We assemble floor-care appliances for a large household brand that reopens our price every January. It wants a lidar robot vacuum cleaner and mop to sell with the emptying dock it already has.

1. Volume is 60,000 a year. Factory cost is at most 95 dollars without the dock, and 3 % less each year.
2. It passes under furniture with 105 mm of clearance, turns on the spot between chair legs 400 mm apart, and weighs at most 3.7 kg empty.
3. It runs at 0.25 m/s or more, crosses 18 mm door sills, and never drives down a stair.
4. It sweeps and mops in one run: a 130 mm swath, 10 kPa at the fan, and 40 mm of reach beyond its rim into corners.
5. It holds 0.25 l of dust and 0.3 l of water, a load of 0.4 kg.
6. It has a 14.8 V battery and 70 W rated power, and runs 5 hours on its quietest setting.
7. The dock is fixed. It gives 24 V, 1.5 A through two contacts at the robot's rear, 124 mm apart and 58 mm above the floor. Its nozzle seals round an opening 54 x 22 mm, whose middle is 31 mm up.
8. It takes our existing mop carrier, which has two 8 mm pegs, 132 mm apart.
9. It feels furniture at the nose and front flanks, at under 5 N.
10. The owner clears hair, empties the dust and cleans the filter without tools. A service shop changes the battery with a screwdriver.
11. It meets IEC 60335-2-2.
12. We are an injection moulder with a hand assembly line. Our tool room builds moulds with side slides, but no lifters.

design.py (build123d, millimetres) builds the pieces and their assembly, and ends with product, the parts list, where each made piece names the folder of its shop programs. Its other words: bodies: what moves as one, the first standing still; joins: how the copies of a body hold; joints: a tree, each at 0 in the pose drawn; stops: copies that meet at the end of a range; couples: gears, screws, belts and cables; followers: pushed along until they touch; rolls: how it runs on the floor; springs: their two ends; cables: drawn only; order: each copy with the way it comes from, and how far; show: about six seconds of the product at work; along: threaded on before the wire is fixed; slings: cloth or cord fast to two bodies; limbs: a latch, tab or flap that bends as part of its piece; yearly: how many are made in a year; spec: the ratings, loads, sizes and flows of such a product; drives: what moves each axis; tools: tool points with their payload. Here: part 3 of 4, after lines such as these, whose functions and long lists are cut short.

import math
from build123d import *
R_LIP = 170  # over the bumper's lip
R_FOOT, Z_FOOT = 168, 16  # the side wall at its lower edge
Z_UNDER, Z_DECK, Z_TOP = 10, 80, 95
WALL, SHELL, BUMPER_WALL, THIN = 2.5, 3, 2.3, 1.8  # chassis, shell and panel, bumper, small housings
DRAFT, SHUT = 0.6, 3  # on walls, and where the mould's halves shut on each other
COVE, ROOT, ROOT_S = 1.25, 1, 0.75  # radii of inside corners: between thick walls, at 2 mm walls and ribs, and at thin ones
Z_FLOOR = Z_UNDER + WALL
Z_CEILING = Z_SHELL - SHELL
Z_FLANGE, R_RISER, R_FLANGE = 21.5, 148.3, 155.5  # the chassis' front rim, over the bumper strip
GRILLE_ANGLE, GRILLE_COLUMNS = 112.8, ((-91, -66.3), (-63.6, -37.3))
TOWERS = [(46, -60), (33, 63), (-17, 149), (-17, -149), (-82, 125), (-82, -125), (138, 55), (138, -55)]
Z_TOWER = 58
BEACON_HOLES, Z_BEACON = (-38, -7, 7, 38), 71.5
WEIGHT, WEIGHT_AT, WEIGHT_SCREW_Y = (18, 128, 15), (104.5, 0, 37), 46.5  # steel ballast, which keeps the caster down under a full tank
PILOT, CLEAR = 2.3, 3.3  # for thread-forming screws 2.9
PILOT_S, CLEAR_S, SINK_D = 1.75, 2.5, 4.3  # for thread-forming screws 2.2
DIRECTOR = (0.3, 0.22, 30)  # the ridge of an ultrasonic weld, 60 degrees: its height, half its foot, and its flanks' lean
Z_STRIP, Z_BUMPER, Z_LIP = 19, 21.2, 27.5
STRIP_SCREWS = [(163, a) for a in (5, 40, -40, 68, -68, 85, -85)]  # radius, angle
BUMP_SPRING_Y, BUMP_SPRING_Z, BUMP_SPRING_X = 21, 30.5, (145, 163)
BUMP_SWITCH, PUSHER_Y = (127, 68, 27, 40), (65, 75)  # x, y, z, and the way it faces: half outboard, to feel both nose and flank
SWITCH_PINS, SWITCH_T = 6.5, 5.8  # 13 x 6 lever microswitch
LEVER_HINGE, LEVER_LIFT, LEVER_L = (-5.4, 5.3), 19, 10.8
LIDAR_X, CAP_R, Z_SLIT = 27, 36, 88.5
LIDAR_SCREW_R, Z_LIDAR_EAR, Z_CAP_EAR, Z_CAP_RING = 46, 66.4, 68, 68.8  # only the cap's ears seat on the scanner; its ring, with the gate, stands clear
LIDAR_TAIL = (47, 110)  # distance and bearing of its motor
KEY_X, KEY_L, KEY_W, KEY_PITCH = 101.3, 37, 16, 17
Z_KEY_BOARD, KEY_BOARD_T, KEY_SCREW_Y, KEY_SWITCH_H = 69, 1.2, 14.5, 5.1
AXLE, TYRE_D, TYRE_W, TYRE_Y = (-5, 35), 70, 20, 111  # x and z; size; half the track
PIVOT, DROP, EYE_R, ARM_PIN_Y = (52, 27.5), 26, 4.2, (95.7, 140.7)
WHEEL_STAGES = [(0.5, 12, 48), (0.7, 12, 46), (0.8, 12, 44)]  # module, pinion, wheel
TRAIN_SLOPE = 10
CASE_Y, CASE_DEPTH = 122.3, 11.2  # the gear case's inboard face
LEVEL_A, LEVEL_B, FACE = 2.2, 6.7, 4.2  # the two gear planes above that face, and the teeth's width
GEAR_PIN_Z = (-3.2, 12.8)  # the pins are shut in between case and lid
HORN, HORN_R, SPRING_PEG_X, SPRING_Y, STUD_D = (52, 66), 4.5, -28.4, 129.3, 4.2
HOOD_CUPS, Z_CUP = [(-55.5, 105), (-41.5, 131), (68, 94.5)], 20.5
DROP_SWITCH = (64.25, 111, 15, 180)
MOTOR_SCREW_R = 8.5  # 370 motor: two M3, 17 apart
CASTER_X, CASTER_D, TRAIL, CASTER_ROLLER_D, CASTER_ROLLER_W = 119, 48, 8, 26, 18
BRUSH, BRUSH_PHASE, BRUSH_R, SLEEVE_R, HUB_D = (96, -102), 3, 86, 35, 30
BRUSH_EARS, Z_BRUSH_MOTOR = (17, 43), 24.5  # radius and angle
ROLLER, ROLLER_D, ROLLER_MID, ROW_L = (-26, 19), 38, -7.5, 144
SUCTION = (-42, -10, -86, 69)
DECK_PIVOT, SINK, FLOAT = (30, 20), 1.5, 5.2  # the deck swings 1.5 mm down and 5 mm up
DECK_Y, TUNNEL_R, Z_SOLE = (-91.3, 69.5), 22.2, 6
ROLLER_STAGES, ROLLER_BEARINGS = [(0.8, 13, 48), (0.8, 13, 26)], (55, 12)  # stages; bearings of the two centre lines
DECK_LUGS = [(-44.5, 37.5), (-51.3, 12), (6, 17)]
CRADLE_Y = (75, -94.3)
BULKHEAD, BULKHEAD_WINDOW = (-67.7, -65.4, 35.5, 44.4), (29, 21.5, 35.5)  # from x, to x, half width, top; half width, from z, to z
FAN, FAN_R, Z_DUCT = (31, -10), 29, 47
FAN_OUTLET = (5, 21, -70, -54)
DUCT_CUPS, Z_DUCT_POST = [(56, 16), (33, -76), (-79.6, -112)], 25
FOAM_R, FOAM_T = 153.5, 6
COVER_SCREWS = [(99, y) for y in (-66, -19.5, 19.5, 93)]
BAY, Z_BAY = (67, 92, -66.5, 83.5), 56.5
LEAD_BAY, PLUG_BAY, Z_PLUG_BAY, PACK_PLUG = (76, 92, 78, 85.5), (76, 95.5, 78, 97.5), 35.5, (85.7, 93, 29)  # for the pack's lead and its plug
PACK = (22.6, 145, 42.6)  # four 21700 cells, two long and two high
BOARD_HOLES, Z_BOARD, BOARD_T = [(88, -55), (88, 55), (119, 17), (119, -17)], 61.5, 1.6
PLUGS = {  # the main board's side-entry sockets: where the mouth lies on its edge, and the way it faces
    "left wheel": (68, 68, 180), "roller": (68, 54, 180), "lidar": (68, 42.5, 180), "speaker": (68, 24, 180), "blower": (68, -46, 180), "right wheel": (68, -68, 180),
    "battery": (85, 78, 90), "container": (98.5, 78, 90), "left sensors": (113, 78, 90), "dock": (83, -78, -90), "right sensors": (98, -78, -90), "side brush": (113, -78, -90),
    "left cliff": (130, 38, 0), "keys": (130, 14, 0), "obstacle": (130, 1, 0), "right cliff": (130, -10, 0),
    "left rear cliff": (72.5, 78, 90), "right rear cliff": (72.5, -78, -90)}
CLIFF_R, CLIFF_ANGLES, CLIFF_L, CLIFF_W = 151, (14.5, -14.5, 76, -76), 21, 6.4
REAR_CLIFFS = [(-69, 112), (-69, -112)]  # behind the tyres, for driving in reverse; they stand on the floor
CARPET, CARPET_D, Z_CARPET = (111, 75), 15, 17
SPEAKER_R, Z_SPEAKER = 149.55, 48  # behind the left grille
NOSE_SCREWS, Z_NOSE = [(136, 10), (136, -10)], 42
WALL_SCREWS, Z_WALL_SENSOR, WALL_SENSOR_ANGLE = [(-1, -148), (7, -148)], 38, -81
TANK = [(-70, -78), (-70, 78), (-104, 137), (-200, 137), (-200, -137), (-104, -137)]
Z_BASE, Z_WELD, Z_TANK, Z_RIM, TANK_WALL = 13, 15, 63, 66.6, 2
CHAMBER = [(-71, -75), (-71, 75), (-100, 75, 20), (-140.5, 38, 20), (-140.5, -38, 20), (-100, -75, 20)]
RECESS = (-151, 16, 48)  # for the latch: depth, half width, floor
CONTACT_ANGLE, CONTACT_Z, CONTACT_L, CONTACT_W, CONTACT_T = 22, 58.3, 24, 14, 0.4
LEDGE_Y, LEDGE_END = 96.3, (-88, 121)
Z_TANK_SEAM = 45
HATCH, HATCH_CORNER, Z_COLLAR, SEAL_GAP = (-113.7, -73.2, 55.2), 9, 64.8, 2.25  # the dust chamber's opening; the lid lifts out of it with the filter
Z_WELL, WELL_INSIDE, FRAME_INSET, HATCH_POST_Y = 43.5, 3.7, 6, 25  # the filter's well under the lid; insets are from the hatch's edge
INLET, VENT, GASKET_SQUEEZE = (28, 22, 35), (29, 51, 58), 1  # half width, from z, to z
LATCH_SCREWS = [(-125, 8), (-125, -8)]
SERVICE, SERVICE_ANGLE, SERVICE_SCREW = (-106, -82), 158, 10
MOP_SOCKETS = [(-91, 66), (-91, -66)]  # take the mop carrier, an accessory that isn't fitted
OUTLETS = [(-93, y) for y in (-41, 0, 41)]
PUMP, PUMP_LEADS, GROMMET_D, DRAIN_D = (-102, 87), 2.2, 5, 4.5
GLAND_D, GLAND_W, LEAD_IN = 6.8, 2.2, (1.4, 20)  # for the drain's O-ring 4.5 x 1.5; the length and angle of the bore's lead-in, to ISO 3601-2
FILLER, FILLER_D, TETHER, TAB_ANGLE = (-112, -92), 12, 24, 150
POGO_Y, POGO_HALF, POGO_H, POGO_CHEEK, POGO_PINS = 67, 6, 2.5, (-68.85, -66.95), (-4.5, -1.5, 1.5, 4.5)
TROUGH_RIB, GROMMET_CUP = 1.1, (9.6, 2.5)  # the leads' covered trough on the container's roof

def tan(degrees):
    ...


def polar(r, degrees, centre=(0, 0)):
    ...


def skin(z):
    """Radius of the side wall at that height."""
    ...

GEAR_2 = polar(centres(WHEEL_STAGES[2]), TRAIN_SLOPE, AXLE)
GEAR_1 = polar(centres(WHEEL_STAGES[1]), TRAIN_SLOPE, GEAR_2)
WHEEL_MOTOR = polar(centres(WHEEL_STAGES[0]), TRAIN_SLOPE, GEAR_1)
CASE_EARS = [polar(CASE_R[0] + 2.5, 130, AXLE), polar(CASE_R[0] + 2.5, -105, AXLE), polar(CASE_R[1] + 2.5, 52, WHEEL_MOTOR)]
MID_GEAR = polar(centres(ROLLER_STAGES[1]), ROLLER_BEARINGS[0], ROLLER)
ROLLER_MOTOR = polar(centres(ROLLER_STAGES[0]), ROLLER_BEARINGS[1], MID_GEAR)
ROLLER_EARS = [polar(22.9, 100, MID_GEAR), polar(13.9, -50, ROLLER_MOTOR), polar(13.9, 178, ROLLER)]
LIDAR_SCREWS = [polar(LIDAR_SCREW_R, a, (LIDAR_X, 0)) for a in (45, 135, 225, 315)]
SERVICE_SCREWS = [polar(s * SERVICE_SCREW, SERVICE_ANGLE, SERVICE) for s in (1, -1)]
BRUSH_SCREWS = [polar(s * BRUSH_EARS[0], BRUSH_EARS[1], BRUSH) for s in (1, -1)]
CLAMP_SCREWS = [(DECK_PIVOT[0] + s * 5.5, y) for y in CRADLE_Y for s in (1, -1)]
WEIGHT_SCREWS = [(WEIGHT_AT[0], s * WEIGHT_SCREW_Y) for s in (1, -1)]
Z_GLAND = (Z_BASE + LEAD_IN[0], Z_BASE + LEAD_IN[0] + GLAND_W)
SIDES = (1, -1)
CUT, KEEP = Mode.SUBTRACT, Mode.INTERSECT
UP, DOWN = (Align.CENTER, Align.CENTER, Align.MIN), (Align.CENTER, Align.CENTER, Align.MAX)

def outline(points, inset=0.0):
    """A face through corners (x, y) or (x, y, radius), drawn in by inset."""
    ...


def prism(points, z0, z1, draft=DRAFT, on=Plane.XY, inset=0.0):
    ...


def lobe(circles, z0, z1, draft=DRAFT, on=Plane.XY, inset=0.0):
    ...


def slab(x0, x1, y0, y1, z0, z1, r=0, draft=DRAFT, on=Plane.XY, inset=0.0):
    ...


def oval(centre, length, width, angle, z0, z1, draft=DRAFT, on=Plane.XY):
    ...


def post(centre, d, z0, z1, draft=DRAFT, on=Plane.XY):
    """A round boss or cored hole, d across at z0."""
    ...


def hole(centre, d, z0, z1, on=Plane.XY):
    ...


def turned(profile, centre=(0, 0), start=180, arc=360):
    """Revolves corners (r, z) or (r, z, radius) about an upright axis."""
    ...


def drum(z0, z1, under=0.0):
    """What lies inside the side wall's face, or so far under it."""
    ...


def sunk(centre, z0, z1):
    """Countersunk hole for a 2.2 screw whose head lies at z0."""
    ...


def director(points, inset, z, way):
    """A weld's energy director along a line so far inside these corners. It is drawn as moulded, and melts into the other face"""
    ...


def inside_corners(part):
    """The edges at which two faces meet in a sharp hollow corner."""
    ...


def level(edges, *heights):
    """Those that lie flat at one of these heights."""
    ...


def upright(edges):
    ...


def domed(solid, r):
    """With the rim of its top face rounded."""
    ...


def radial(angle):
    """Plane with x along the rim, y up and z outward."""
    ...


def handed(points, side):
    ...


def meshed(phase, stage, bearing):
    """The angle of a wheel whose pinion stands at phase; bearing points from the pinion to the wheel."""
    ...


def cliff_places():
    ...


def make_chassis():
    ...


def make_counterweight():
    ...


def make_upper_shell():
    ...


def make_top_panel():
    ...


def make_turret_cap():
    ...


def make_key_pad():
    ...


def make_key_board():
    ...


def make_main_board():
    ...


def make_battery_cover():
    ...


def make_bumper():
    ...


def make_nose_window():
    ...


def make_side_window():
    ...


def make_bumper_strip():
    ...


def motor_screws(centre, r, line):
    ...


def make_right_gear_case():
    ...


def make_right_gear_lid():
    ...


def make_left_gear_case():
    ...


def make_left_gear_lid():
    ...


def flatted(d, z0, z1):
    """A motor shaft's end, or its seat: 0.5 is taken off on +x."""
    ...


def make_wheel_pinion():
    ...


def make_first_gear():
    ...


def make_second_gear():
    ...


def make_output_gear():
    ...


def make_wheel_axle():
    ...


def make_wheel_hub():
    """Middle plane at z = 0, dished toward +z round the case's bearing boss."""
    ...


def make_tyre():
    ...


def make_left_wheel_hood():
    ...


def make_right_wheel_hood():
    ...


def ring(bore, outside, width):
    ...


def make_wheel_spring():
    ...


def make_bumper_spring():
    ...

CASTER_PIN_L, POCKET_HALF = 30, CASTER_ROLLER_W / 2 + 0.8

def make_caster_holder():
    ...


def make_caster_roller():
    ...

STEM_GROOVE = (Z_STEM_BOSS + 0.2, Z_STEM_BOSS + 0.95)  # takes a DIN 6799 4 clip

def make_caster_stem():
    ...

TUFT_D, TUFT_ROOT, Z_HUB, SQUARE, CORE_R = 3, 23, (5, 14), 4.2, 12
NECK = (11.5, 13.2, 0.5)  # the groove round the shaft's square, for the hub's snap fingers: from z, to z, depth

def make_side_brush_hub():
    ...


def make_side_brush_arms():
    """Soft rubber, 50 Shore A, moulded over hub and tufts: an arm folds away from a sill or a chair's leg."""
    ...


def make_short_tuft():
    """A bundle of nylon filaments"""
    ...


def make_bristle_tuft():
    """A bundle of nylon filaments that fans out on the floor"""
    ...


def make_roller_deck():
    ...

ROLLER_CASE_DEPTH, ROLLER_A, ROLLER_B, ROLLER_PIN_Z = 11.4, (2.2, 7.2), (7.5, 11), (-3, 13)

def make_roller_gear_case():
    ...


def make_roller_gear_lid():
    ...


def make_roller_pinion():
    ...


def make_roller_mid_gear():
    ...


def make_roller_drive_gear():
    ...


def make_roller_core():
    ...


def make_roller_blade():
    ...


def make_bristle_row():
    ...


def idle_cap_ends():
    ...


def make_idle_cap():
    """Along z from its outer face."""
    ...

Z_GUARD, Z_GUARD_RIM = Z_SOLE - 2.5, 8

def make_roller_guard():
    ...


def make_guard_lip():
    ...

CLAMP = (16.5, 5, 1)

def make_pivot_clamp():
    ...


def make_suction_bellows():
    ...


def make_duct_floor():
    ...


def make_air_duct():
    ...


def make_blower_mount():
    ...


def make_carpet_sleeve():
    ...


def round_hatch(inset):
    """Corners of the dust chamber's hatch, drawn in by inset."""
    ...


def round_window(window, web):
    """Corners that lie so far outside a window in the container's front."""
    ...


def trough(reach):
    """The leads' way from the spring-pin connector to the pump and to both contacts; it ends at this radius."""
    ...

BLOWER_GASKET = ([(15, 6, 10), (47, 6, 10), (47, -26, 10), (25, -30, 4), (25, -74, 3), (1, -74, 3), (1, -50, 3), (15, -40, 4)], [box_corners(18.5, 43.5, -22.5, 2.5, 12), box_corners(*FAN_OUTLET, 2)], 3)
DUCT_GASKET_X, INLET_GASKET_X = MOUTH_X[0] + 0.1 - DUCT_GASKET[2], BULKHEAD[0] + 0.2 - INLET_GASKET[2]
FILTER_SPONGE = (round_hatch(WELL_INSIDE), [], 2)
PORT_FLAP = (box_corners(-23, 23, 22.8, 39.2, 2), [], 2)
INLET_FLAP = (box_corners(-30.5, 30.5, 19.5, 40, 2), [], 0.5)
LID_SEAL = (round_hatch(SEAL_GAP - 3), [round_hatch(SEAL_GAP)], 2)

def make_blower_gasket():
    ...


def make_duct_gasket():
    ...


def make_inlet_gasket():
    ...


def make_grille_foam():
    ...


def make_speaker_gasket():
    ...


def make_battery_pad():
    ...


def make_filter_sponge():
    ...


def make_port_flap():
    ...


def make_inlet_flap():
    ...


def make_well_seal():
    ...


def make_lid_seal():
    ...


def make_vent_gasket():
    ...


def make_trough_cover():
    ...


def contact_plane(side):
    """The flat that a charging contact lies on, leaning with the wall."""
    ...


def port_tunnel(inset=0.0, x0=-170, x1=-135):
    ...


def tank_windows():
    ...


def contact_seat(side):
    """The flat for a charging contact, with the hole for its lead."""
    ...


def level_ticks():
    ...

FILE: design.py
def gasket_lands():
    """Round each window, a shallow field that leaves the gasket free, and in it the narrow bead that presses it"""
    lands = []
    for window, web, x in ((BULKHEAD_WINDOW, 2, INLET_GASKET_X), (VENT, 2.5, DUCT_GASKET_X)):
        line, tip = round_window(window, web), x + GASKET_SQUEEZE
        bead = prism(line, x - 0.1, tip, 10, Plane.YZ, -0.8) - prism(line, tip, x - 0.1, 10, Plane.YZ, 0.6)
        lands.append((prism(round_window(window, web + 2.8), -68, x - 0.1, 5, Plane.YZ), bead))
    return lands


def hatch_room():
    return prism(round_hatch(0), Z_COLLAR, VENT[1] - 4.5)


def vent_pad():
    """The width of the pad that the vent gasket bears on; its sides lean for the mould's shut-off."""
    return slab(-90, -60, -VENT[0] - 6, VENT[0] + 6, Z_TANK - 1, VENT[1] - 5, draft=SHUT)


def tank_foot(z0, z1, inset, draft=0.0):
    """What lies so far inside the container's outline at the weld."""
    r = skin(Z_WELD) - inset
    return turned([(0, z0), (r, z0), (r - abs(z1 - z0) * tan(draft), z1), (0, z1)], start=0) & prism(TANK, z0, z1, draft, inset=inset)


PARTITION = (-1.2, 0.6)  # its foot's faces, inside the dust chamber's outline
FLANK = (TANK[1][0] - TANK[2][0]) / (TANK[2][1] - TANK[1][1])  # how far the container's flanks fall back for each mm across
LIP_BREAKS = [(-72, 75.5), (-101, 129)]  # the base's lips stop short of the walls' rounded corners


def make_container():
    t, z0, ceiling, (depth, half, sill), z_rib = TANK_WALL, Z_WELD, Z_TANK - TANK_WALL, RECESS, Z_TANK + POGO_H
    back, z_pad, (cup_d, cup_h) = HATCH[0], VENT[1] - 4.5, GROMMET_CUP
    with BuildPart() as water:
        add(drum(z0 - 1, ceiling, t))
        add(prism([(TANK[1][0] + TANK[1][1] * FLANK, 0), *TANK[2:]], z0 - 1, Z_DECK, 1, inset=t), mode=KEEP)
        add(prism([(-60, -CHAMBER[1][1]), (-60, CHAMBER[1][1]), *CHAMBER[2:]], ceiling + 1, z0 - 2, 0.5, inset=PARTITION[0] - 0.4), mode=CUT)
        add([slab(-70, 0, -80, 80, 0, 70, draft=0), slab(-175, depth, -half, half, ceiling + 1, sill - t, inset=-t)], mode=CUT)
    with BuildPart() as dust:
        add(prism(CHAMBER, z0 - 1, ceiling, 0.5, inset=PARTITION[1]))
        add(prism(TANK, z0 - 1, Z_DECK, 1, inset=t), mode=KEEP)
    with BuildPart() as ribs:  # the trough, with a seat for the connector
        add(prism(trough(170), Z_TANK, z_rib, 0, inset=-TROUGH_RIB))
        add([prism(trough(170), Z_TANK, z_rib, 0), slab(-73, -69, POGO_Y - POGO_HALF - 0.1, POGO_Y + POGO_HALF + 0.1, Z_TANK, z_rib, draft=0)], mode=CUT)
        add([slab(-74.5, -73.2, POGO_Y + s * (POGO_HALF + 0.1), POGO_Y + s * (POGO_HALF + 3.7), Z_TANK, z_rib, draft=0) for s in SIDES])
        add(drum(z0, Z_RIM, 1), mode=KEEP)
    with BuildPart() as tank:
        add(turned([(0, z0), (skin(z0), z0), (skin(z0), z0 + t), (skin(Z_TANK_SEAM), Z_TANK_SEAM), (skin(Z_TANK_SEAM) - 0.2, Z_TANK_SEAM), (skin(Z_TANK_SEAM + 6), Z_TANK_SEAM + 6),
                    (skin(Z_RIM), Z_RIM), (skin(Z_RIM) - 1.6, Z_RIM), (skin(Z_RIM) - 1.8, Z_TANK, ROOT_S), (0, Z_TANK)], start=0))
        add(prism(TANK, z0, Z_DECK, 1), mode=KEEP)
        add([water.part, dust.part], mode=CUT)
        corners = inside_corners(tank.part)
        fillet(level(corners, ceiling, sill - t) + upright(corners), ROOT)
        add(ribs.part)
        add([tank_foot(z0, z0 - DIRECTOR[0], t / 2 - DIRECTOR[1], DIRECTOR[2]) - tank_foot(z0 - DIRECTOR[0], z0, t / 2 + 0.05, DIRECTOR[2]), director(CHAMBER, sum(PARTITION) / 2, z0, -1) & tank_foot(z0 - 1, z0 + 1, t / 2)])  # energy directors
        add([post(at, 5, ceiling + 1, Z_TANK - 6.5) for at in LATCH_SCREWS] + [post(PUMP, cup_d + 2 * t, ceiling + 1, ceiling - cup_h), post(polar(TETHER, 0, FILLER), 3.2, Z_TANK, Z_TANK + 3)])
        add([prism(round_hatch(-1.5), Z_TANK - 1, Z_COLLAR), slab(HATCH[1] - 0.4, -71.5, -40, 40, ceiling + 1, z_pad) & vent_pad()])  # the hatch's collar, and the vent gasket's pad
        add([prism([(back - 5, ceiling + 1), (back + 1, ceiling + 1), (back + 1, z_pad), (back - 2, z_pad)], -30, 30, 0, Plane.XZ) & slab(back - 6, back + 2, y - 1.1, y + 1.1, ceiling + 1, 40)
             for y in (HATCH_POST_Y, -HATCH_POST_Y)])  # posts that back the filter's well against that gasket
        recess = slab(-175, depth, -half, half, Z_RIM + 1, sill, r=ROOT + 0.5)
        add([recess.fillet(ROOT, level(recess.edges(), sill)), port_tunnel(), hatch_room(), post(PUMP, cup_d, Z_TANK, Z_TANK - cup_h)] + [field for field, _ in gasket_lands()], mode=CUT)
        add([prism([(back - 0.5, ceiling), (back + 2.15, ceiling - 3), (back + 2.3, z_pad), (back - 0.5, z_pad)], -30, 30, 0, Plane.XZ) & slab(back - 1, back + 3, y - 0.9, y + 0.9, z_pad, Z_TANK)
             for y in (HATCH_POST_Y, -HATCH_POST_Y)] + [bead for _, bead in gasket_lands()])
        add([hole(at, PILOT_S, Z_TANK + 1, Z_TANK - 5.4) for at in LATCH_SCREWS] + [hole(at, d, ceiling - 3, Z_TANK + 1) for at, d in ((FILLER, FILLER_D), (PUMP, GROMMET_D))], mode=CUT)
        add([contact_seat(s) for s in SIDES] + level_ticks() + tank_windows(), mode=CUT)
    return tank.part


Z_CHANNEL, COVER_T = Z_BASE - 1, 1.2


def water_channel():
    """From the pump's spout to the middle, and from there past the three outlets."""
    (feed, start), (run, _), w = PUMP, OUTLETS[0], 1.5
    return [(feed - w, start + w), (feed - w, -72), (feed + w, -72), (feed + w, -w), (run - w, -w), (run - w, -53), (run + w, -53), (run + w, 53), (run - w, 53), (run - w, w), (feed + w, w), (feed + w, start + w)]


GUIDE = [(-80, LEDGE_Y - 4.8), (-91, LEDGE_Y - 0.2), (-101, LEDGE_Y - 0.2), (-115, LEDGE_Y - 2.2), (-135, LEDGE_Y - 2.2)]  # a lead-in, and a short land that can't wedge


def make_container_base():
    z0, z1, (outer, inner) = Z_BASE, Z_WELD, PARTITION
    with BuildPart() as lips:  # they locate wall and partition for the weld, and trap its flash
        add(tank_foot(z1, z1 + 1.5, TANK_WALL + 0.15) - tank_foot(z1, z1 + 2, TANK_WALL + 1.35))
        add((prism(CHAMBER, z1, z1 + 1.5, 0, inset=outer - 1.35) - prism(CHAMBER, z1, z1 + 2, 0, inset=inner + 1.35)) & tank_foot(z1, z1 + 2, TANK_WALL + 0.75))
        add([hole(at, 7, z1, z1 + 2) for s in SIDES for at in handed(LIP_BREAKS, s)], mode=CUT)
    with BuildPart() as base:
        add(turned([(0, z0), (skin(z1), z0, 1), (skin(z1), z1), (0, z1)], start=0))
        add(prism(TANK, z0 - 1, z1 + 1, 0), mode=KEEP)
        add(slab(-175, -150, -35, 35, z0 + 0.2, z1, draft=0) & turned([(0, z0), (R_LIP - 1.2, z0), (R_LIP, z1 - 0.8), (R_LIP, z1), (0, z1)], start=0))  # chin under the port
        add([prism(handed(GUIDE + [(x, y - 1.6) for x, y in GUIDE[::-1]], s), z0, z0 - 2.2, 0) for s in SIDES])  # guides between the chassis' ledges
        add((prism(CHAMBER, z0, z0 - 0.4, 0, inset=-0.9) - prism(CHAMBER, z0, z0 - 1, 0, inset=0.3)) & tank_foot(z0 - 1, z1, 0.3))  # bead round the dust chamber's floor
        add(prism(water_channel(), z0, Z_CHANNEL - 0.8, 0, inset=-2.3))
        add([prism(water_channel(), z0 - 2, z0, 0), prism(water_channel(), z0 - 2, Z_CHANNEL, 0, inset=-1.3)], mode=CUT)  # the channel, and a rebate for its cover
        add(slab(PUMP[0] - 5, PUMP[0] - 2, -5.5, 5.5, z0 - 2, Z_CHANNEL, draft=0), mode=CUT)  # clears the cover's gate
        add(slab(-175, -150, -30, 30, z0, z0 - 1.4, r=2, draft=0) & drum(z0 - 2, z1, 1.3))  # foot under the port
        pump_seat = turned([(0, z1 - 1), (11.5, z1 - 1), (11.5, z1), (10.3, z1, ROOT), (10.2, 21), (0, 21)], PUMP)
        add([lips.part, pump_seat, post(SERVICE, 10.4, z1, Z_GLAND[1] + 1.6)] + [post(at, 12, z1, 21.5) for at in MOP_SOCKETS] + [post(at, 5, z1, 21.8) for at in SERVICE_SCREWS])
        fillet(level(inside_corners(base.part), z1).filter_by(lambda edge: any(math.dist(tuple(edge @ 0.5)[:2], at) < 6.1 for at in MOP_SOCKETS)), ROOT)
        add(prism(CHAMBER, z1, 23, 0, inset=outer - 0.15) - prism(CHAMBER, z1, 23, 0, inset=inner + 0.15), mode=CUT)
        add([domed(post(at, 8.6, z0, 19.7), ROOT) for at in MOP_SOCKETS] + [hole(at, PILOT_S, z0 - 1, 20.8) for at in SERVICE_SCREWS], mode=CUT)
        add([post(PUMP, 17.2, 22, z1), hole(PUMP, 3.1, z0, z1 + 1), slab(PUMP[0] - 12, PUMP[0], PUMP[1] - 2.5, PUMP[1] + 2.5, 22, z1)], mode=CUT)  # the pump's seat, open at its inlet
        r, bore, mouth = GLAND_D / 2, DRAIN_D / 2 + 0.1, GLAND_D / 2 + LEAD_IN[0] * tan(LEAD_IN[1])
        drain = [(0, z0 - 1), (mouth + 0.6, z0 - 1), (mouth + 0.6, z0), (mouth, z0, 0.2), (r, Z_GLAND[0], 1), (r, Z_GLAND[1]), (bore, Z_GLAND[1]), (bore, Z_GLAND[1] + 2), (0, Z_GLAND[1] + 2)]
        add(turned(drain, SERVICE), mode=CUT)  # the drain: its mouth is wider than the O-ring, and leads it into the gland over rounded edges
    return base.part


def make_channel_cover():
    with BuildPart() as cover:
        with BuildSketch(Plane.XY.offset(Z_CHANNEL - COVER_T)):
            add(outline(water_channel(), -1.2))
            with Locations(*OUTLETS):
                Circle(0.4, mode=CUT)
        extrude(amount=COVER_T)
        add(director(water_channel(), -0.6, Z_CHANNEL, 1))
    return cover.part


FLAP_X, PORT_END = -150, -137


def make_emptying_port():
    with BuildPart() as port:
        add(port_tunnel(0.08, x1=PORT_END))
        add(drum(Z_FOOT, Z_TANK), mode=KEEP)
        add([port_tunnel(1.8, x1=FLAP_X), slab(-24.7, 24.7, 22.3, 39.7, -136, FLAP_X + 1.8, r=1, on=Plane.YZ)], mode=CUT)
        fillet(inside_corners(port.part), ROOT_S)
        add(slab(-20, 20, 24.5, 35.5, FLAP_X - 1, FLAP_X + 3, r=2, draft=0, on=Plane.YZ), mode=CUT)
    return port.part


Z_FRAME = (38.5, 41.7, 43.2, 53.2)  # its skirt's foot, under and over its bars, and its top


def make_filter_frame():
    foot, under, over, top = Z_FRAME
    with BuildPart() as frame:  # it plugs into the well from below, and the suction seats it
        add([prism(round_hatch(SEAL_GAP + 0.2), Z_WELL, foot), prism(round_hatch(FRAME_INSET), Z_WELL, top)])
        add([prism(round_hatch(WELL_INSIDE + 0.2), foot, under), prism(round_hatch(FRAME_INSET + 1.3), top, over)], mode=CUT)
        with BuildSketch(Plane.XY.offset(under)):
            with Locations(((HATCH[0] + HATCH[1]) / 2, 0)):
                with GridLocations(0, 19, 1, 5):
                    RectangleRounded(23.5, 17.4, 2)
        extrude(amount=over - under, mode=CUT)
    return frame.part


def lid_window():
    return slab(-VENT[0], VENT[0], *VENT[1:], HATCH[1] - 1, HATCH[1] - 5.5, r=2, on=Plane.YZ)


def make_container_lid():
    x, y = (HATCH[0] + HATCH[1]) / 2, HATCH[2]
    with BuildPart() as lid:
        add([prism(round_hatch(-1.1), Z_COLLAR, Z_COLLAR + 1.6, 0), slab(x - 10, x + 10, -y - 12, -y + 4, Z_COLLAR, Z_COLLAR + 1.6, r=3, draft=0)])  # flange and pull tab
        add(prism(round_hatch(SEAL_GAP), Z_COLLAR, Z_WELL))  # the filter's well
        add([prism(round_hatch(WELL_INSIDE), Z_WELL, Z_COLLAR), lid_window()], mode=CUT)
        fillet(level(inside_corners(lid.part), Z_COLLAR), ROOT_S)
    return lid.part


LATCH_HALF, LATCH_FOOT_X, Z_LATCH_FOOT, Z_LATCH_ARM, Z_LATCH_LEDGE = 13, -120.8, Z_TANK + THIN, 64.6, 51.5


def make_container_latch():
    """Section in x and z, drawn along y."""
    z, back = Z_LATCH_ARM, SHELL - skin(Z_RIM + 1) + 0.7
    section = [(LATCH_FOOT_X, Z_TANK), (LATCH_FOOT_X, Z_LATCH_FOOT), (-129, Z_LATCH_FOOT), (-130.5, z + 1.6), (back + 6.5, z + 1.6), (back + 1, z + 4), (back, z + 4), (back, z), (-154.6, z), (-154.6, Z_LATCH_LEDGE + 2, 1),
               (-165.6, Z_LATCH_LEDGE + 2), (-165.6, Z_LATCH_LEDGE), (-152.6, Z_LATCH_LEDGE, 3), (-152.6, z), (-132, z), (-130, Z_TANK)]
    with BuildPart() as latch:
        add([prism(section, 0, s * LATCH_HALF, 0.5, Plane.XZ) for s in SIDES])
        add([hole(at, CLEAR_S, Z_TANK - 1, z + 1) for at in LATCH_SCREWS], mode=CUT)
    return latch.part


def make_service_plate():
    with BuildPart() as plate:
        add(slab(-13.5, 13.5, -6.5, 6.5, Z_BASE - THIN, Z_BASE, r=3.5, draft=0))
        r, collar, (z0, z1) = DRAIN_D / 2, GLAND_D / 2 - 0.15, Z_GLAND
        add(turned([(0, Z_BASE), (collar, Z_BASE), (collar, z0), (r, z0), (r, z1 + 0.4), (r - 0.4, z1 + 1.5), (0, z1 + 1.5)]))  # plugs the drain; its collar pushes the O-ring home
        add([post((0, 0), 2.2, z1 + 2, Z_BASE + 0.3)] + [sunk((s * SERVICE_SCREW, 0), Z_BASE - THIN, Z_BASE + 1) for s in SIDES], mode=CUT)
    return plate.part


PULL_TAB = [(8.4, 0.4), (10.6, 2.1), (21, 2.1), (21, 3.5), (9, 3.5), (5, 1.6)]  # along it, and up: a fingertip gets under


def make_fill_plug():
    r, t = FILLER_D / 2 + 0.3, TANK_WALL
    with BuildPart() as plug:
        with BuildSketch(Plane.XZ):  # a pinhole lets air in as the pump draws
            Polygon((0.4, 2), (8.5, 2), (9, 0), (r, 0), (r, -t - 0.1), (r + 0.35, -t - 0.5), (r - 0.7, -t - 2.4), (r - 2.1, -t - 2.4), (r - 2.3, 0), (0.4, 0), align=None)
        revolve(axis=Axis.Z)
        add(Rot(0, 0, TAB_ANGLE) * (prism(PULL_TAB, -6, 6, 0, Plane.XZ) & slab(0, 21, -5.5, 5.5, 0, 4, r=3, draft=0)))
        add([slab(8, TETHER, -1.5, 1.5, 0, 1, draft=0), hole((TETHER, 0), 7, 0, 1.6)])  # tether, whose eye is stretched over a stud
        add(hole((TETHER, 0), 2.9, -1, 2), mode=CUT)
    return plug.part


def contact_form(z):
    """The contact's raised middle, on its inner (0) or outer face."""
    return oval((0, 0), 15.7 + 0.63 * z, 6.7 + 0.63 * z, 0, z, z + 0.7, 55)


def make_charging_contact():
    with BuildPart() as contact:
        with BuildSketch():
            SlotOverall(CONTACT_L, CONTACT_W)
        extrude(amount=CONTACT_T)
        add(contact_form(CONTACT_T))
        add(contact_form(0), mode=CUT)
    return contact.part


# ================================================================ bought parts, to their catalogue sizes
def screw(d, length, head_d, head_h, pointed=True, flat=False):
    with BuildPart() as part:
        with BuildSketch(Plane.XZ):
            tip = [(0, -length), (0.1 * d, -length), (d / 2, 0.8 * d - length)] if pointed else [(0, -length), (d / 2 - 0.3, -length), (d / 2, 0.3 - length)]
            head = [(d / 2, -0.2 - (head_d - d) / 2), (head_d / 2, -0.2), (head_d / 2, 0), (0, 0)] if flat else [(d / 2, 0), (head_d / 2, 0), (head_d / 2, 0.55 * head_h), (0.33 * head_d, head_h), (0, head_h)]
            Polygon(*tip, *head, align=None)
        revolve(axis=Axis.Z)
        with Locations((0, 0, 0 if flat else head_h)):  # cross recess
            Box(0.5 * head_d, 0.12 * head_d, 0.7 * d, mode=CUT)
            Box(0.12 * head_d, 0.5 * head_d, 0.7 * d, mode=CUT)
    return part.part


def make_large_screw():
    return screw(2.9, 9.5, 5.5, 2.4)


def make_long_screw():
    return screw(2.9, 22, 5.5, 2.4)


def make_small_screw():
    return screw(2.2, 6.5, 4.2, 1.8)


def make_countersunk_screw():
    return screw(2.2, 8, 4.2, 0, flat=True)


def make_wheel_motor_screw():
    return screw(3, 5, 5.6, 2.4, pointed=False)


def make_roller_motor_screw():
    return screw(2.5, 6, 5, 2.1, pointed=False)


def dowel(d, length):
    with BuildPart() as pin:
        Cylinder(d / 2, length, align=UP)
        chamfer(pin.edges().filter_by(GeomType.CIRCLE), d / 10)
    return pin.part


def make_drain_seal():
    with BuildPart() as seal:
        Torus((DRAIN_D + 1.5) / 2, 0.75)
    return seal.part


def make_lead_grommet():
    r, t = GROMMET_D / 2 + 0.3, TANK_WALL
    with BuildPart() as grommet:
        add(turned([(0, 0.8), (r + 1.2, 0.8), (r + 1.2, 0), (r, 0), (r, -t), (r + 0.4, -t - 0.2), (r - 0.6, -t - 1.5), (0, -t - 1.5)]))
        add([hole((0, s * PUMP_LEADS / 2), 0.9, -5, 2) for s in SIDES], mode=CUT)
    return grommet.part


def make_stem_clip():
    with BuildPart() as clip:
        with BuildSketch():
            Circle(4.5)
            Circle(2, mode=CUT)
            Polygon((0, -1.6), (1.2, -1.6), (5, -2.6), (5, 2.6), (1.2, 1.6), (0, 1.6), align=None, mode=CUT)
        extrude(amount=0.7)
    return clip.part


def can_motor(d, length, boss, boss_h, shaft, screw_r, thread, back):
    """A brushed motor's can: front face on z = 0, two tapped holes along y."""
    with BuildPart() as motor:
        Cylinder(d / 2, length - 4, align=DOWN)
        fillet(motor.edges().group_by(Axis.Z)[-1], 0.8)
        add([hole((0, 0), d - 1, 4 - length, -length), hole((0, 0), boss, 0, boss_h), *back])
        add([hole((0, 0), shaft + 0.04, boss_h + 1, 2 - length)] + [hole((0, s * screw_r), thread, 0, -4.5) for s in SIDES], mode=CUT)
    return motor.part


def make_wheel_motor():
    encoder = [hole((0, 0), 5, -30.8, -32), hole((0, 0), 21, -32, -33.2), hole((0, 0), 13, -33.2, -36.5)]  # Hall board and the magnet disc's cap
    return can_motor(24.4, 30.8, 6.2, 1.6, 2, MOTOR_SCREW_R, 3, encoder)


def make_roller_motor():
    return can_motor(27.7, 37.8, 10, 2, 2.3, 8, 2.5, [hole((0, 0), 10, -37.8, -40.3)] + [slab(s * 9 - 0.2, s * 9 + 0.2, -1.4, 1.4, -37.8, -42.8, draft=0) for s in SIDES])


def motor_shaft(d, inside, flat_from, outside):
    with BuildPart() as shaft:
        add([hole((0, 0), d, -inside, flat_from), flatted(d, flat_from, outside)])
        chamfer(shaft.edges().group_by(Axis.Z)[-1], 0.2)
    return shaft.part


def make_side_brush_motor():
    with BuildPart() as motor:
        add(turned([(3.05, -8.5), (4.5, -8.5), (4.5, 0), (12.5, 0), (12.5, 17), (12.2, 17), (12.2, 36), (11, 37), (3, 37), (3, 39), (0, 39), (0, 6), (3.05, 6)]))
        add(lobe([(s * BRUSH_EARS[0], 0, 3.6) for s in SIDES], 0, 1.8, 0) - hole((0, 0), 10, -1, 3))
        add([hole((s * BRUSH_EARS[0], 0), CLEAR_S, -1, 3) for s in SIDES], mode=CUT)
    return motor.part


def make_side_brush_shaft():
    z0 = Z_HUB[0] + 3.6
    with BuildPart() as shaft:
        add([hole((0, 0), 6, Z_HUB[1] + 0.3, Z_BRUSH_MOTOR + 5.9), slab(-SQUARE / 2, SQUARE / 2, -SQUARE / 2, SQUARE / 2, z0, Z_HUB[1] + 0.3, r=0.4, draft=0)])
        core = SQUARE / 2 - NECK[2]
        add(slab(-3, 3, -3, 3, *NECK[:2], draft=0) - slab(-core, core, -core, core, NECK[0] - 1, NECK[1] + 1, draft=0), mode=CUT)  # the brush snaps in here
    return shaft.part


def make_lidar_base():
    tail = polar(*LIDAR_TAIL)
    with BuildPart() as base:
        add([lobe([(0, 0, 36), (*tail, 13.5)], 62, Z_CAP_EAR - 0.2, 0), hole((0, 0), 69, 67, 76.5), hole(tail, 24.4, 62, 55.5)])  # belt case, bearing housing, motor
        add([lobe([(x - LIDAR_X, y, 4), ((x - LIDAR_X) * 0.7, y * 0.7, 5)], Z_LIDAR_EAR, Z_CAP_EAR, 0) for x, y in LIDAR_SCREWS])
        add([hole((0, 0), 25.06, 68, 78)] + [hole((x - LIDAR_X, y), CLEAR, 60, 70) for x, y in LIDAR_SCREWS], mode=CUT)
    return base.part


def make_lidar_head():
    with BuildPart() as head:
        add(turned([(0, 68.05), (12.5, 68.05), (12.5, 77), (32, 77), (31.6, 91, 1.5), (0, 91)]))
        add([hole((-9, 84.3), 5.5, 34, 27, radial(-60)), hole((10, 84.3), 7, 34, 26, radial(-60))], mode=CUT)  # laser and lens
    return head.part


def make_blower_housing():
    x0, x1, y0, y1 = (v - FAN[k // 2] for k, v in enumerate(FAN_OUTLET))
    with BuildPart() as blower:
        add([hole((0, 0), 34, 15, 26), hole((0, 0), 2 * FAN_R, 26, 44), hole((0, 0), 34, 44, 45)])
        add([slab(x0 - 2, x1 + 2, y0 - 2, -2, 26.5, 43.5, r=3, draft=0), slab(x0 - 3, x1 + 3, y0 - 3, y1 + 3, 43, 45, r=3, draft=0)])
        add([hole((0, 0), 2 * FAN_R - 3.6, 27.8, 42.2), hole((0, 0), 25, 42, 46), hole((0, 0), 3.04, 17, 28)], mode=CUT)
        add([hole(polar(7, 60 * k), 2.5, 14, 28) for k in range(6)], mode=CUT)  # a bleed of air from the volute cools winding and driver
        add([slab(x0, x1, y0, -8, 28.3, 41.7, r=2, draft=0), slab(x0, x1, y0, y1, 41, 46, r=2, draft=0)], mode=CUT)
    return blower.part


def make_blower_impeller():
    with BuildPart() as impeller:
        add(turned([(0, 17.05), (1.5, 17.05), (1.5, 28.6), (23, 28.6), (23, 29.8), (6, 31), (3, 36), (0, 36)]))
        with BuildSketch(Plane.XY.offset(29)):
            with PolarLocations(0, 9):
                Polygon((9, 0), (16, 5), (19.5, 11.5), (18.8, 12), (15.4, 5.7), (8.5, 0.8), align=None)  # backward-swept blades
        extrude(amount=11.5)
        add(turned([(12.5, 40.4), (23, 40.4), (23, 41.4), (12.5, 41.4)]))
    return impeller.part


def make_battery():
    with BuildPart() as pack:
        Box(*PACK, align=UP)
        fillet(pack.edges().filter_by(Axis.Y), 7)
    return pack.part


def make_cliff_sensor():
    with BuildPart() as sensor:
        add(oval((0, 0), CLIFF_L, CLIFF_W, 0, 0, 12, 0))
        add([hole((s * 4.2, 0), 3.2, 0, 1) for s in SIDES], mode=CUT)  # emitter and receiver
    return sensor.part


def make_carpet_sensor():
    with BuildPart() as sensor:
        add(turned([(0, Z_FLOOR), (5, Z_FLOOR), (5, Z_CARPET), (CARPET_D / 2, Z_CARPET), (CARPET_D / 2, Z_CARPET + 9), (0, Z_CARPET + 9)]))
    return sensor.part


def make_obstacle_sensor():
    with BuildPart() as sensor:
        add([slab(140, 151, -29, 29, Z_NOSE, 61, r=2, draft=0), slab(132.5, 141, -14, 14, Z_NOSE, Z_NOSE + THIN, r=2, draft=0)])
        add([hole((y, 50), d, 152, 149.5, Plane.YZ) for y, d in ((-23, 5), (0, 8), (23, 5))] + [hole(at, CLEAR_S, 40, 45) for at in NOSE_SCREWS], mode=CUT)  # two line lasers and a camera
    return sensor.part


def make_wall_sensor():
    on, z = radial(WALL_SENSOR_ANGLE), Z_WALL_SENSOR
    with BuildPart() as sensor:
        add([slab(-12, 12, z, 58, 145.5, 153, r=2, draft=0, on=on), slab(-4, 16, -151, -145, z, z + THIN, r=1.5, draft=0)])
        add([hole((s * 5.5, 50), 5, 154, 152, on) for s in SIDES] + [hole(at, CLEAR_S, 36, 42) for at in WALL_SCREWS], mode=CUT)
    return sensor.part


def make_dock_receiver():
    with BuildPart() as receiver:
        Box(4, 6, 7, align=DOWN)
    return receiver.part


def make_speaker():
    with BuildPart() as speaker:
        add(turned([(0, -3.5), (6.75, -3.5), (6.75, -1.2), (11, -1.2), (12, 0), (14, 0), (14, 1.5), (12, 1.5), (4, 0.2), (0, 0.9)]))
    return speaker.part


def make_switch_case():
    with BuildPart() as case:
        add([slab(-6.4, 6.4, -1.5, 5, 0, SWITCH_T, r=0.4, draft=0)] + [slab(x - 0.25, x + 0.25, -5, -1.5, 2.3, 3.5, draft=0) for x in (-5.08, 0, 5.08)])
        add([hole((s * SWITCH_PINS / 2, 0), 2, -1, 7) for s in SIDES] + [hole(LEVER_HINGE, 1.3, 1.2, 4.6)], mode=CUT)
    return case.part


def make_switch_lever():
    with BuildPart() as lever:
        with Locations(Location((*LEVER_HINGE, SWITCH_T / 2), (0, 0, LEVER_LIFT))):
            Cylinder(0.6, 3.2)
            with Locations((LEVER_L / 2, 0, 0)):
                Box(LEVER_L, 0.3, 3.2)
    return lever.part


def make_pleated_filter():
    x0, x1, _ = HATCH
    with BuildPart() as pack:
        add(prism(round_hatch(FRAME_INSET + 1.45), 0, 10, 0))
        add([prism([(y - 1.7, 10.1), (y + 1.7, 10.1), (y, 1)], x0 + 8.8, x1 - 8.8, 0, Plane.YZ) for y in range(-44, 45, 4)], mode=CUT)
    return pack.part


def make_water_pump():
    with BuildPart() as pump:
        add(turned([(0.8, Z_BASE + 0.3), (1.5, Z_BASE + 0.3), (1.5, Z_WELD), (8.4, Z_WELD), (8.4, 30), (7.7, 30), (7.7, 48), (0, 48), (0, Z_WELD + 4), (0.8, Z_WELD + 4)]))
        add(hole((0, Z_WELD + 2), 1.4, 0, 10, Plane.YZ), mode=CUT)  # inlet
    return pump.part


def make_battery_socket():
    with BuildPart() as socket:
        under, over = Z_PLUG_BAY - PACK_PLUG[2], Z_PLUG_BAY + WALL + 0.05 - PACK_PLUG[2]
        add([slab(-6.5, 6.5, -3, 3, 0, 12, r=0.5, draft=0), slab(-8, 8, -3, 3, under - 1.5, under, draft=0)])  # a panel socket: flange below, barbs above
        add([prism([(s * 6.4, over), (s * 7.1, over), (s * 6.4, over + 2.5)], -2, 2, 0, Plane.XZ) for s in SIDES])
        add(slab(-5.3, 5.3, -1.8, 1.8, -1, 6, draft=0), mode=CUT)
        add(slab(-0.6, 0.6, 1, 1.9, 0, 6, draft=0))  # key
    return socket.part


def make_battery_plug():
    with BuildPart() as plug:
        add([slab(-6.5, 6.5, -3, 3, -7, 0, r=0.5, draft=0), slab(-5.32, 5.32, -1.82, 1.82, 0, 5.8, draft=0)])
        add(slab(-0.7, 0.7, 0.9, 2, 0, 6, draft=0), mode=CUT)
    return plug.part


def make_container_plug():
    with BuildPart() as plug:
        add([slab(-78, -70.9, -POGO_HALF, POGO_HALF, 0, POGO_H, r=0.6, draft=0), slab(-73.1, -72.1, -POGO_HALF - 2, POGO_HALF + 2, 0, POGO_H, draft=0)])
    return plug.part


def make_container_socket():
    with BuildPart() as socket:
        add([slab(-69.9, -63, -POGO_HALF, POGO_HALF, 0, POGO_H, draft=0)] + [hole((y, POGO_H / 2), 1.2, -69, -70.9, Plane.YZ) for y in POGO_PINS])  # four sprung pins
        add([slab(x + s * 0.05, x + s * 1.05, -POGO_HALF - 2, POGO_HALF + 2, 0, POGO_H, draft=0) for x, s in zip(POGO_CHEEK, (-1, 1))])  # flanges, astride the bay's wall
    return socket.part


# ================================================================ places
FLIP = Rot(180, 0, 0)


def on_case(side, at=(0, 0), z=0, turn=0, y=CASE_Y):
    """A place on the left (1) or right (-1) gear case: x and height, distance outboard, angle."""
    return Pos(0, side * y, 0) * Rot(-90 * side, 0, 0) * Pos(at[0], -side * at[1], z) * Rot(0, 0, -side * turn)


def on_deck(at=(0, 0), z=0, turn=0):
    return on_case(1, at, z, turn, DECK_Y[1])


def leaning(x, z, degrees):
    """A plane through this place that faces forward, with y up; its top leans back by this angle."""
    return Plane((x + z * tan(degrees), 0, 0), x_dir=(0, 1, 0), z_dir=(1, 0, tan(degrees)))


def switch_place(place, side):
    """The right bumper switch lies on its other face, so that both levers' tips point inboard."""
    at = Pos(place[0], side * place[1], place[2]) * Rot(0, 0, side * place[3] - 90)
    return at * Pos(0, 0, SWITCH_T) * Rot(0, 180, 0) if place is BUMP_SWITCH and side < 0 else at


PHASE_1 = meshed(0, WHEEL_STAGES[0], TRAIN_SLOPE + 180)
PHASE_2 = meshed(PHASE_1, WHEEL_STAGES[1], TRAIN_SLOPE + 180)
PHASE_OUT = meshed(PHASE_2, WHEEL_STAGES[2], TRAIN_SLOPE + 180)
PHASE_MID = meshed(0, ROLLER_STAGES[0], ROLLER_BEARINGS[1] + 180)
PHASE_ROLLER = meshed(PHASE_MID, ROLLER_STAGES[1], ROLLER_BEARINGS[0] + 180)
INLET_WALL = leaning(TANK[0][0] - TANK_WALL, Z_WELD - 1, 1)
SWITCHES = [switch_place(place, s) for place in (DROP_SWITCH, BUMP_SWITCH) for s in SIDES]

if __name__ == "__main__":
    large, long, small, countersunk, m3, m2_5 = make_large_screw(), make_long_screw(), make_small_screw(), make_countersunk_screw(), make_wheel_motor_screw(), make_roller_motor_screw()
    inner_685, outer_685 = ring(5, 6.9, 5), ring(6.94, 11, 5)

    hub, tyre, axle, wheel_motor, wheel_shaft = make_wheel_hub(), make_tyre(), make_wheel_axle(), make_wheel_motor(), motor_shaft(2, 28.7, LEVEL_A - 0.2, 9.5)
    pinion, first, second, output = make_wheel_pinion(), make_first_gear(), make_second_gear(), make_output_gear()
    gear_pin, arm_pin, wheel_spring, bumper_spring = dowel(2, GEAR_PIN_Z[1] - GEAR_PIN_Z[0]), dowel(3, ARM_PIN_Y[1] - ARM_PIN_Y[0]), make_wheel_spring(), make_bumper_spring()
    blade, bristles, tuft, clamp, contact = make_roller_blade(), make_bristle_row(), make_bristle_tuft(), make_pivot_clamp(), make_charging_contact()
    switch, lever, cliff, receiver = make_switch_case(), make_switch_lever(), make_cliff_sensor(), make_dock_receiver()
    roller = on_deck(ROLLER, ROLLER_MID - DECK_Y[1], PHASE_ROLLER)
    brush, caster, lidar, fan = Pos(*BRUSH) * Rot(0, 0, BRUSH_PHASE), Pos(CASTER_X, 0), Pos(LIDAR_X, 0), Pos(*FAN)
    caster_pin = Pos(CASTER_X - TRAIL, 0, CASTER_ROLLER_D / 2) * Rot(-90, 0, 0)
    bay = Pos((BAY[0] + BAY[1]) / 2, (BAY[2] + BAY[3]) / 2, Z_UNDER + THIN)
    assembly = Compound(children=[
        Location() * make_chassis(),  # Chassis-1
        Pos(*WEIGHT_AT) * make_counterweight(),  # Counterweight-1
        Location() * make_upper_shell(),  # Upper shell-1
        Location() * make_top_panel(),  # Top panel-1
        lidar * make_turret_cap(),  # Turret cap-1
        Pos(KEY_X, 0) * make_key_pad(),  # Key pad-1
        Pos(KEY_X, 0, Z_KEY_BOARD) * make_key_board(),  # Key board-1
        Pos(0, 0, Z_BOARD) * make_main_board(),  # Main board-1
        Location() * make_battery_cover(),  # Battery cover-1
        bay * make_battery(),  # Battery-1
        bay * Pos(0, 0, PACK[2]) * make_battery_pad(),  # Battery pad-1
        Pos(*PACK_PLUG) * make_battery_socket(),  # Battery socket-1
        Pos(*PACK_PLUG) * make_battery_plug(),  # Battery plug-1
        Location() * make_bumper(),  # Bumper-1
        Location() * make_bumper_strip(),  # Bumper strip-1
        Location() * make_nose_window(),  # Nose window-1
        Location() * make_side_window(),  # Side window-1
        *[Pos(BUMP_SPRING_X[0], s * BUMP_SPRING_Y, BUMP_SPRING_Z) * Rot(0, 90, 0) * bumper_spring for s in SIDES],  # Bumper spring
        *[place * switch for place in SWITCHES],  # Microswitch
        *[place * lever for place in SWITCHES],  # Microswitch lever
        Location() * make_left_wheel_hood(),  # Left wheel hood-1
        Location() * make_right_wheel_hood(),  # Right wheel hood-1
        on_case(1) * make_left_gear_case(),  # Left gear case-1
        on_case(-1) * make_right_gear_case(),  # Right gear case-1
        on_case(1) * make_left_gear_lid(),  # Left gear lid-1
        on_case(-1) * make_right_gear_lid(),  # Right gear lid-1
        *[on_case(s, WHEEL_MOTOR, 0, TRAIN_SLOPE) * wheel_motor for s in SIDES],  # Wheel motor
        *[on_case(s, WHEEL_MOTOR) * wheel_shaft for s in SIDES],  # Wheel motor shaft
        *[on_case(s, WHEEL_MOTOR) * pinion for s in SIDES],  # Wheel pinion
        *[on_case(s, GEAR_1, 0, PHASE_1) * first for s in SIDES],  # First gear
        *[on_case(s, GEAR_2, 0, PHASE_2) * second for s in SIDES],  # Second gear
        *[on_case(s, AXLE, 0, PHASE_OUT) * output for s in SIDES],  # Output gear
        *[on_case(s, at, GEAR_PIN_Z[0]) * gear_pin for s in SIDES for at in (GEAR_1, GEAR_2)],  # Gear pin
        *[on_case(s, AXLE) * axle for s in SIDES],  # Wheel axle
        *[on_case(s, AXLE, z) * inner_685 for s in SIDES for z in (THIN - 5, -13.3)],  # Wheel bearing inner
        *[on_case(s, AXLE, z) * outer_685 for s in SIDES for z in (THIN - 5, -13.3)],  # Wheel bearing outer
        *[on_case(s, AXLE, TYRE_Y - CASE_Y) * hub for s in SIDES],  # Wheel hub
        *[on_case(s, AXLE, TYRE_Y - CASE_Y) * tyre for s in SIDES],  # Tyre
        *[on_case(s, PIVOT, ARM_PIN_Y[0] - CASE_Y) * arm_pin for s in SIDES],  # Arm pin
        *[Pos(SPRING_PEG_X, s * SPRING_Y, HORN[1]) * Rot(0, 90, 0) * wheel_spring for s in SIDES],  # Wheel spring
        caster * make_caster_holder(),  # Caster holder-1
        caster * make_caster_stem(),  # Caster stem-1
        caster * Pos(0, 0, STEM_GROOVE[0]) * Rot(0, 0, 180) * make_stem_clip(),  # Stem clip-1
        caster_pin * make_caster_roller(),  # Caster roller-1
        caster_pin * Pos(0, 0, -CASTER_PIN_L / 2) * dowel(3, CASTER_PIN_L),  # Caster pin-1
        Pos(*BRUSH, Z_BRUSH_MOTOR) * Rot(0, 0, BRUSH_EARS[1]) * make_side_brush_motor(),  # Side brush motor-1
        brush * make_side_brush_shaft(),  # Side brush shaft-1
        brush * make_side_brush_hub(),  # Side brush hub-1
        brush * make_side_brush_arms(),  # Side brush arms-1
        *[brush * Rot(0, 0, 120 * k) * tuft for k in range(3)],  # Bristle tuft
        brush * make_short_tuft(),  # Short tuft-1
        Location() * make_roller_deck(),  # Roller deck-1
        on_deck() * make_roller_gear_case(),  # Roller gear case-1
        on_deck() * make_roller_gear_lid(),  # Roller gear lid-1
        on_deck(ROLLER_MOTOR, -1, ROLLER_BEARINGS[1]) * make_roller_motor(),  # Roller motor-1
        on_deck(ROLLER_MOTOR, -1) * motor_shaft(2.3, 35.7, 5.4, 12),  # Roller motor shaft-1
        on_deck(ROLLER_MOTOR) * make_roller_pinion(),  # Roller pinion-1
        on_deck(MID_GEAR, 0, PHASE_MID) * make_roller_mid_gear(),  # Roller mid gear-1
        on_deck(MID_GEAR, ROLLER_PIN_Z[0]) * dowel(3, ROLLER_PIN_Z[1] - ROLLER_PIN_Z[0]),  # Roller gear pin-1
        on_deck(ROLLER, 0, PHASE_ROLLER) * make_roller_drive_gear(),  # Roller drive gear-1
        on_deck(ROLLER, THIN - 5) * ring(12, 14.9, 5),  # Drive bearing inner-1
        on_deck(ROLLER, THIN - 5) * ring(14.94, 21, 5),  # Drive bearing outer-1
        roller * make_roller_core(),  # Roller core-1
        *[roller * Rot(0, 0, a) * blade for a in (0, 180)],  # Roller blade
        *[roller * Rot(0, 0, a) * bristles for a in (90, 270)],  # Bristle row
        roller * Pos(0, 0, -ROW_L / 2 - 1) * inner_685,  # Idle bearing inner-1
        roller * Pos(0, 0, -ROW_L / 2 - 1) * outer_685,  # Idle bearing outer-1
        on_deck(ROLLER, idle_cap_ends()[0] - DECK_Y[1]) * make_idle_cap(),  # Idle cap-1
        Location() * make_roller_guard(),  # Roller guard-1
        Pos(SUCTION[0], (SUCTION[2] + SUCTION[3]) / 2, Z_GUARD) * Rot(90, 0, 0) * make_guard_lip(),  # Guard lip-1
        *[Pos(DECK_PIVOT[0], y, DECK_PIVOT[1] + 2.1) * clamp for y in CRADLE_Y],  # Pivot clamp
        Location() * make_suction_bellows(),  # Suction bellows-1
        fan * make_blower_mount(),  # Blower mount-1
        fan * make_blower_housing(),  # Blower housing-1
        fan * make_blower_impeller(),  # Blower impeller-1
        Pos(0, 0, Z_DUCT - BLOWER_GASKET[2]) * make_blower_gasket(),  # Blower gasket-1
        Location() * make_duct_floor(),  # Duct floor-1
        Location() * make_air_duct(),  # Air duct-1
        Plane.YZ.offset(DUCT_GASKET_X) * make_duct_gasket(),  # Duct gasket-1
        Plane.YZ.offset(INLET_GASKET_X) * make_inlet_gasket(),  # Inlet gasket-1
        radial(-GRILLE_ANGLE).offset(FOAM_R) * make_grille_foam(),  # Grille foam-1
        radial(GRILLE_ANGLE).offset(FOAM_R) * make_speaker_gasket(),  # Speaker gasket-1
        lidar * make_lidar_base(),  # Lidar base-1
        lidar * make_lidar_head(),  # Lidar head-1
        *[Pos(*at, z) * Rot(0, 0, a) * cliff for places, z in ((cliff_places(), Z_FLANGE), ([(at, 90) for at in REAR_CLIFFS], Z_FLOOR)) for at, a in places],  # Cliff sensor
        Pos(*CARPET) * make_carpet_sensor(),  # Carpet sensor-1
        Pos(*CARPET, Z_CARPET) * make_carpet_sleeve(),  # Carpet sleeve-1
        Location() * make_obstacle_sensor(),  # Obstacle sensor-1
        Location() * make_wall_sensor(),  # Wall sensor-1
        *[Pos(-155, y, Z_CEILING) * receiver for y in BEACON_HOLES[::3]],  # Dock receiver
        radial(GRILLE_ANGLE).location * Pos(0, Z_SPEAKER, SPEAKER_R) * Rot(0.5, 0, 0) * make_speaker(),  # Speaker-1
        Location() * make_container(),  # Container-1
        Location() * make_container_base(),  # Container base-1
        Location() * make_channel_cover(),  # Channel cover-1
        Location() * make_emptying_port(),  # Emptying port-1
        Plane.YZ.offset(FLAP_X - PORT_FLAP[2]) * make_port_flap(),  # Port flap-1
        Location() * make_filter_frame(),  # Filter frame-1
        Pos(0, 0, Z_FRAME[1] - FILTER_SPONGE[2]) * make_filter_sponge(),  # Filter sponge-1
        Pos(0, 0, Z_FRAME[2]) * make_pleated_filter(),  # Pleated filter-1
        Pos(0, 0, Z_WELL) * make_well_seal(),  # Well seal-1
        Pos(0, 0, Z_COLLAR - 0.7 - LID_SEAL[2]) * make_lid_seal(),  # Lid seal-1
        leaning(HATCH[1] - SEAL_GAP, Z_COLLAR, -DRAFT) * make_vent_gasket(),  # Vent gasket-1
        INLET_WALL.offset(-INLET_FLAP[2]) * make_inlet_flap(),  # Inlet flap-1
        Pos(0, 0, Z_TANK + POGO_H) * make_trough_cover(),  # Trough cover-1
        Location() * make_container_lid(),  # Container lid-1
        Location() * make_container_latch(),  # Container latch-1
        Pos(*SERVICE) * Rot(0, 0, SERVICE_ANGLE) * make_service_plate(),  # Service plate-1
        Pos(*SERVICE, sum(Z_GLAND) / 2) * make_drain_seal(),  # Drain seal-1
        Pos(*FILLER, Z_TANK) * make_fill_plug(),  # Fill plug-1
        Pos(*PUMP) * Rot(0, 0, 180) * make_water_pump(),  # Water pump-1
        Pos(*PUMP, Z_TANK - GROMMET_CUP[1]) * make_lead_grommet(),  # Lead grommet-1
        *[contact_plane(s) * contact for s in SIDES],  # Charging contact
        Pos(0, POGO_Y, Z_TANK) * make_container_plug(),  # Container plug-1
        Pos(0, POGO_Y, Z_TANK) * make_container_socket(),  # Container socket-1
        *[Pos(*at, Z_TOWER - WALL) * FLIP * large for at in TOWERS],  # Shell screw
        *[Pos(*at, Z_CUP + WALL) * large for s in SIDES for at in handed(HOOD_CUPS, s)],  # Hood screw
        *[Pos(*at, WEIGHT_AT[2] + WEIGHT[2]) * long for at in WEIGHT_SCREWS],  # Weight screw
        *[Pos(*at, Z_DUCT_POST + 2) * large for at in DUCT_CUPS],  # Duct screw
        *[Pos(*at, Z_LIDAR_EAR) * FLIP * large for at in LIDAR_SCREWS],  # Lidar screw
        *[Pos(*at, z + THIN) * small for places, z in ((NOSE_SCREWS, Z_NOSE), (WALL_SCREWS, Z_WALL_SENSOR), (BRUSH_SCREWS, Z_BRUSH_MOTOR)) for at in places],  # Mounting screw
        *[Pos(*at, Z_BOARD + BOARD_T) * small for at in BOARD_HOLES],  # Board screw
        *[Pos(KEY_X, s * KEY_SCREW_Y, Z_KEY_BOARD) * FLIP * small for s in SIDES],  # Key screw
        *[Pos(*at, Z_LATCH_FOOT) * small for at in LATCH_SCREWS],  # Latch screw
        *[Pos(*at, DECK_PIVOT[1] + 2.1 + CLAMP[2]) * small for at in CLAMP_SCREWS],  # Clamp screw
        *[on_deck(at, THIN) * small for at in DECK_LUGS],  # Deck screw
        *[Pos(*polar(*at), Z_STRIP) * FLIP * countersunk for at in STRIP_SCREWS],  # Strip screw
        *[Pos(*at, Z_UNDER) * FLIP * countersunk for at in COVER_SCREWS],  # Cover screw
        *[Pos(*at, Z_BASE - THIN) * FLIP * countersunk for at in SERVICE_SCREWS],  # Service screw
        *[on_case(s, at, CASE_DEPTH + THIN) * countersunk for s in SIDES for at in CASE_EARS],  # Gear lid screw
        *[on_deck(at, ROLLER_CASE_DEPTH + THIN) * countersunk for at in ROLLER_EARS],  # Roller lid screw
        *[on_case(s, at, THIN) * m3 for s in SIDES for at in motor_screws(WHEEL_MOTOR, MOTOR_SCREW_R, TRAIN_SLOPE)],  # Wheel motor screw
        *[on_deck(at, THIN) * m2_5 for at in motor_screws(ROLLER_MOTOR, 8, ROLLER_BEARINGS[1])],  # Roller motor screw
    ])


# ================================================================ leads
Z_PLUG = Z_BOARD + BOARD_T + 2
DOWNWARD, BACKWARD = (0, 0, -1), (-1, 0, 0)
PAIR, THREE, FOUR = ("red", "black"), ("red", "white", "black"), ("red", "white", "yellow", "black")


def lead(d, colours, leaves, points, arrives, body="frame", flat=False):
    """Cores side by side through points (x, y, z) or (x, y, z, body), with the ways in which they leave the first and arrive at the last."""
    places = [Vector(*p[:3]) for p in points]
    between = [(b - a).normalized() + (c - b).normalized() for a, b, c in zip(places, places[1:], places[2:])]
    ways, asides = [Vector(way).normalized() for way in (leaves, *between, arrives)], [Vector(-leaves[1], leaves[0], 0)]
    for way in ways:
        level = Vector(-way.Y, way.X, 0)
        asides.append((level if flat else asides[-1] - way * asides[-1].dot(way)).normalized())
    if arrives[2] == 0:
        asides[-1] = Vector(asides[-1].X, asides[-1].Y, 0).normalized()
    return [{"d": d, "finish": f"{colour} plastic",
             "through": [[p[3] if len(p) > 3 else body, [round(v, 2) for v in at + aside * (k - (len(colours) - 1) / 2) * (d + 0.05)], [round(v, 3) for v in way]]
                         for p, at, way, aside in zip(points, places, ways, asides[1:])]} for k, colour in enumerate(colours)]


def plugged(plug, aside, d, colours, points, arrives, flat=False):
    """A lead from one of the main board's sockets."""
    (x, y, facing), deep = PLUGS[plug], 5 if plug in ("battery", "blower") else 1
    return lead(d, colours, (*polar(1, facing), 0), [(*polar(aside, facing + 90, polar(-deep, facing, (x, y))), Z_PLUG), *points], arrives, flat=flat)
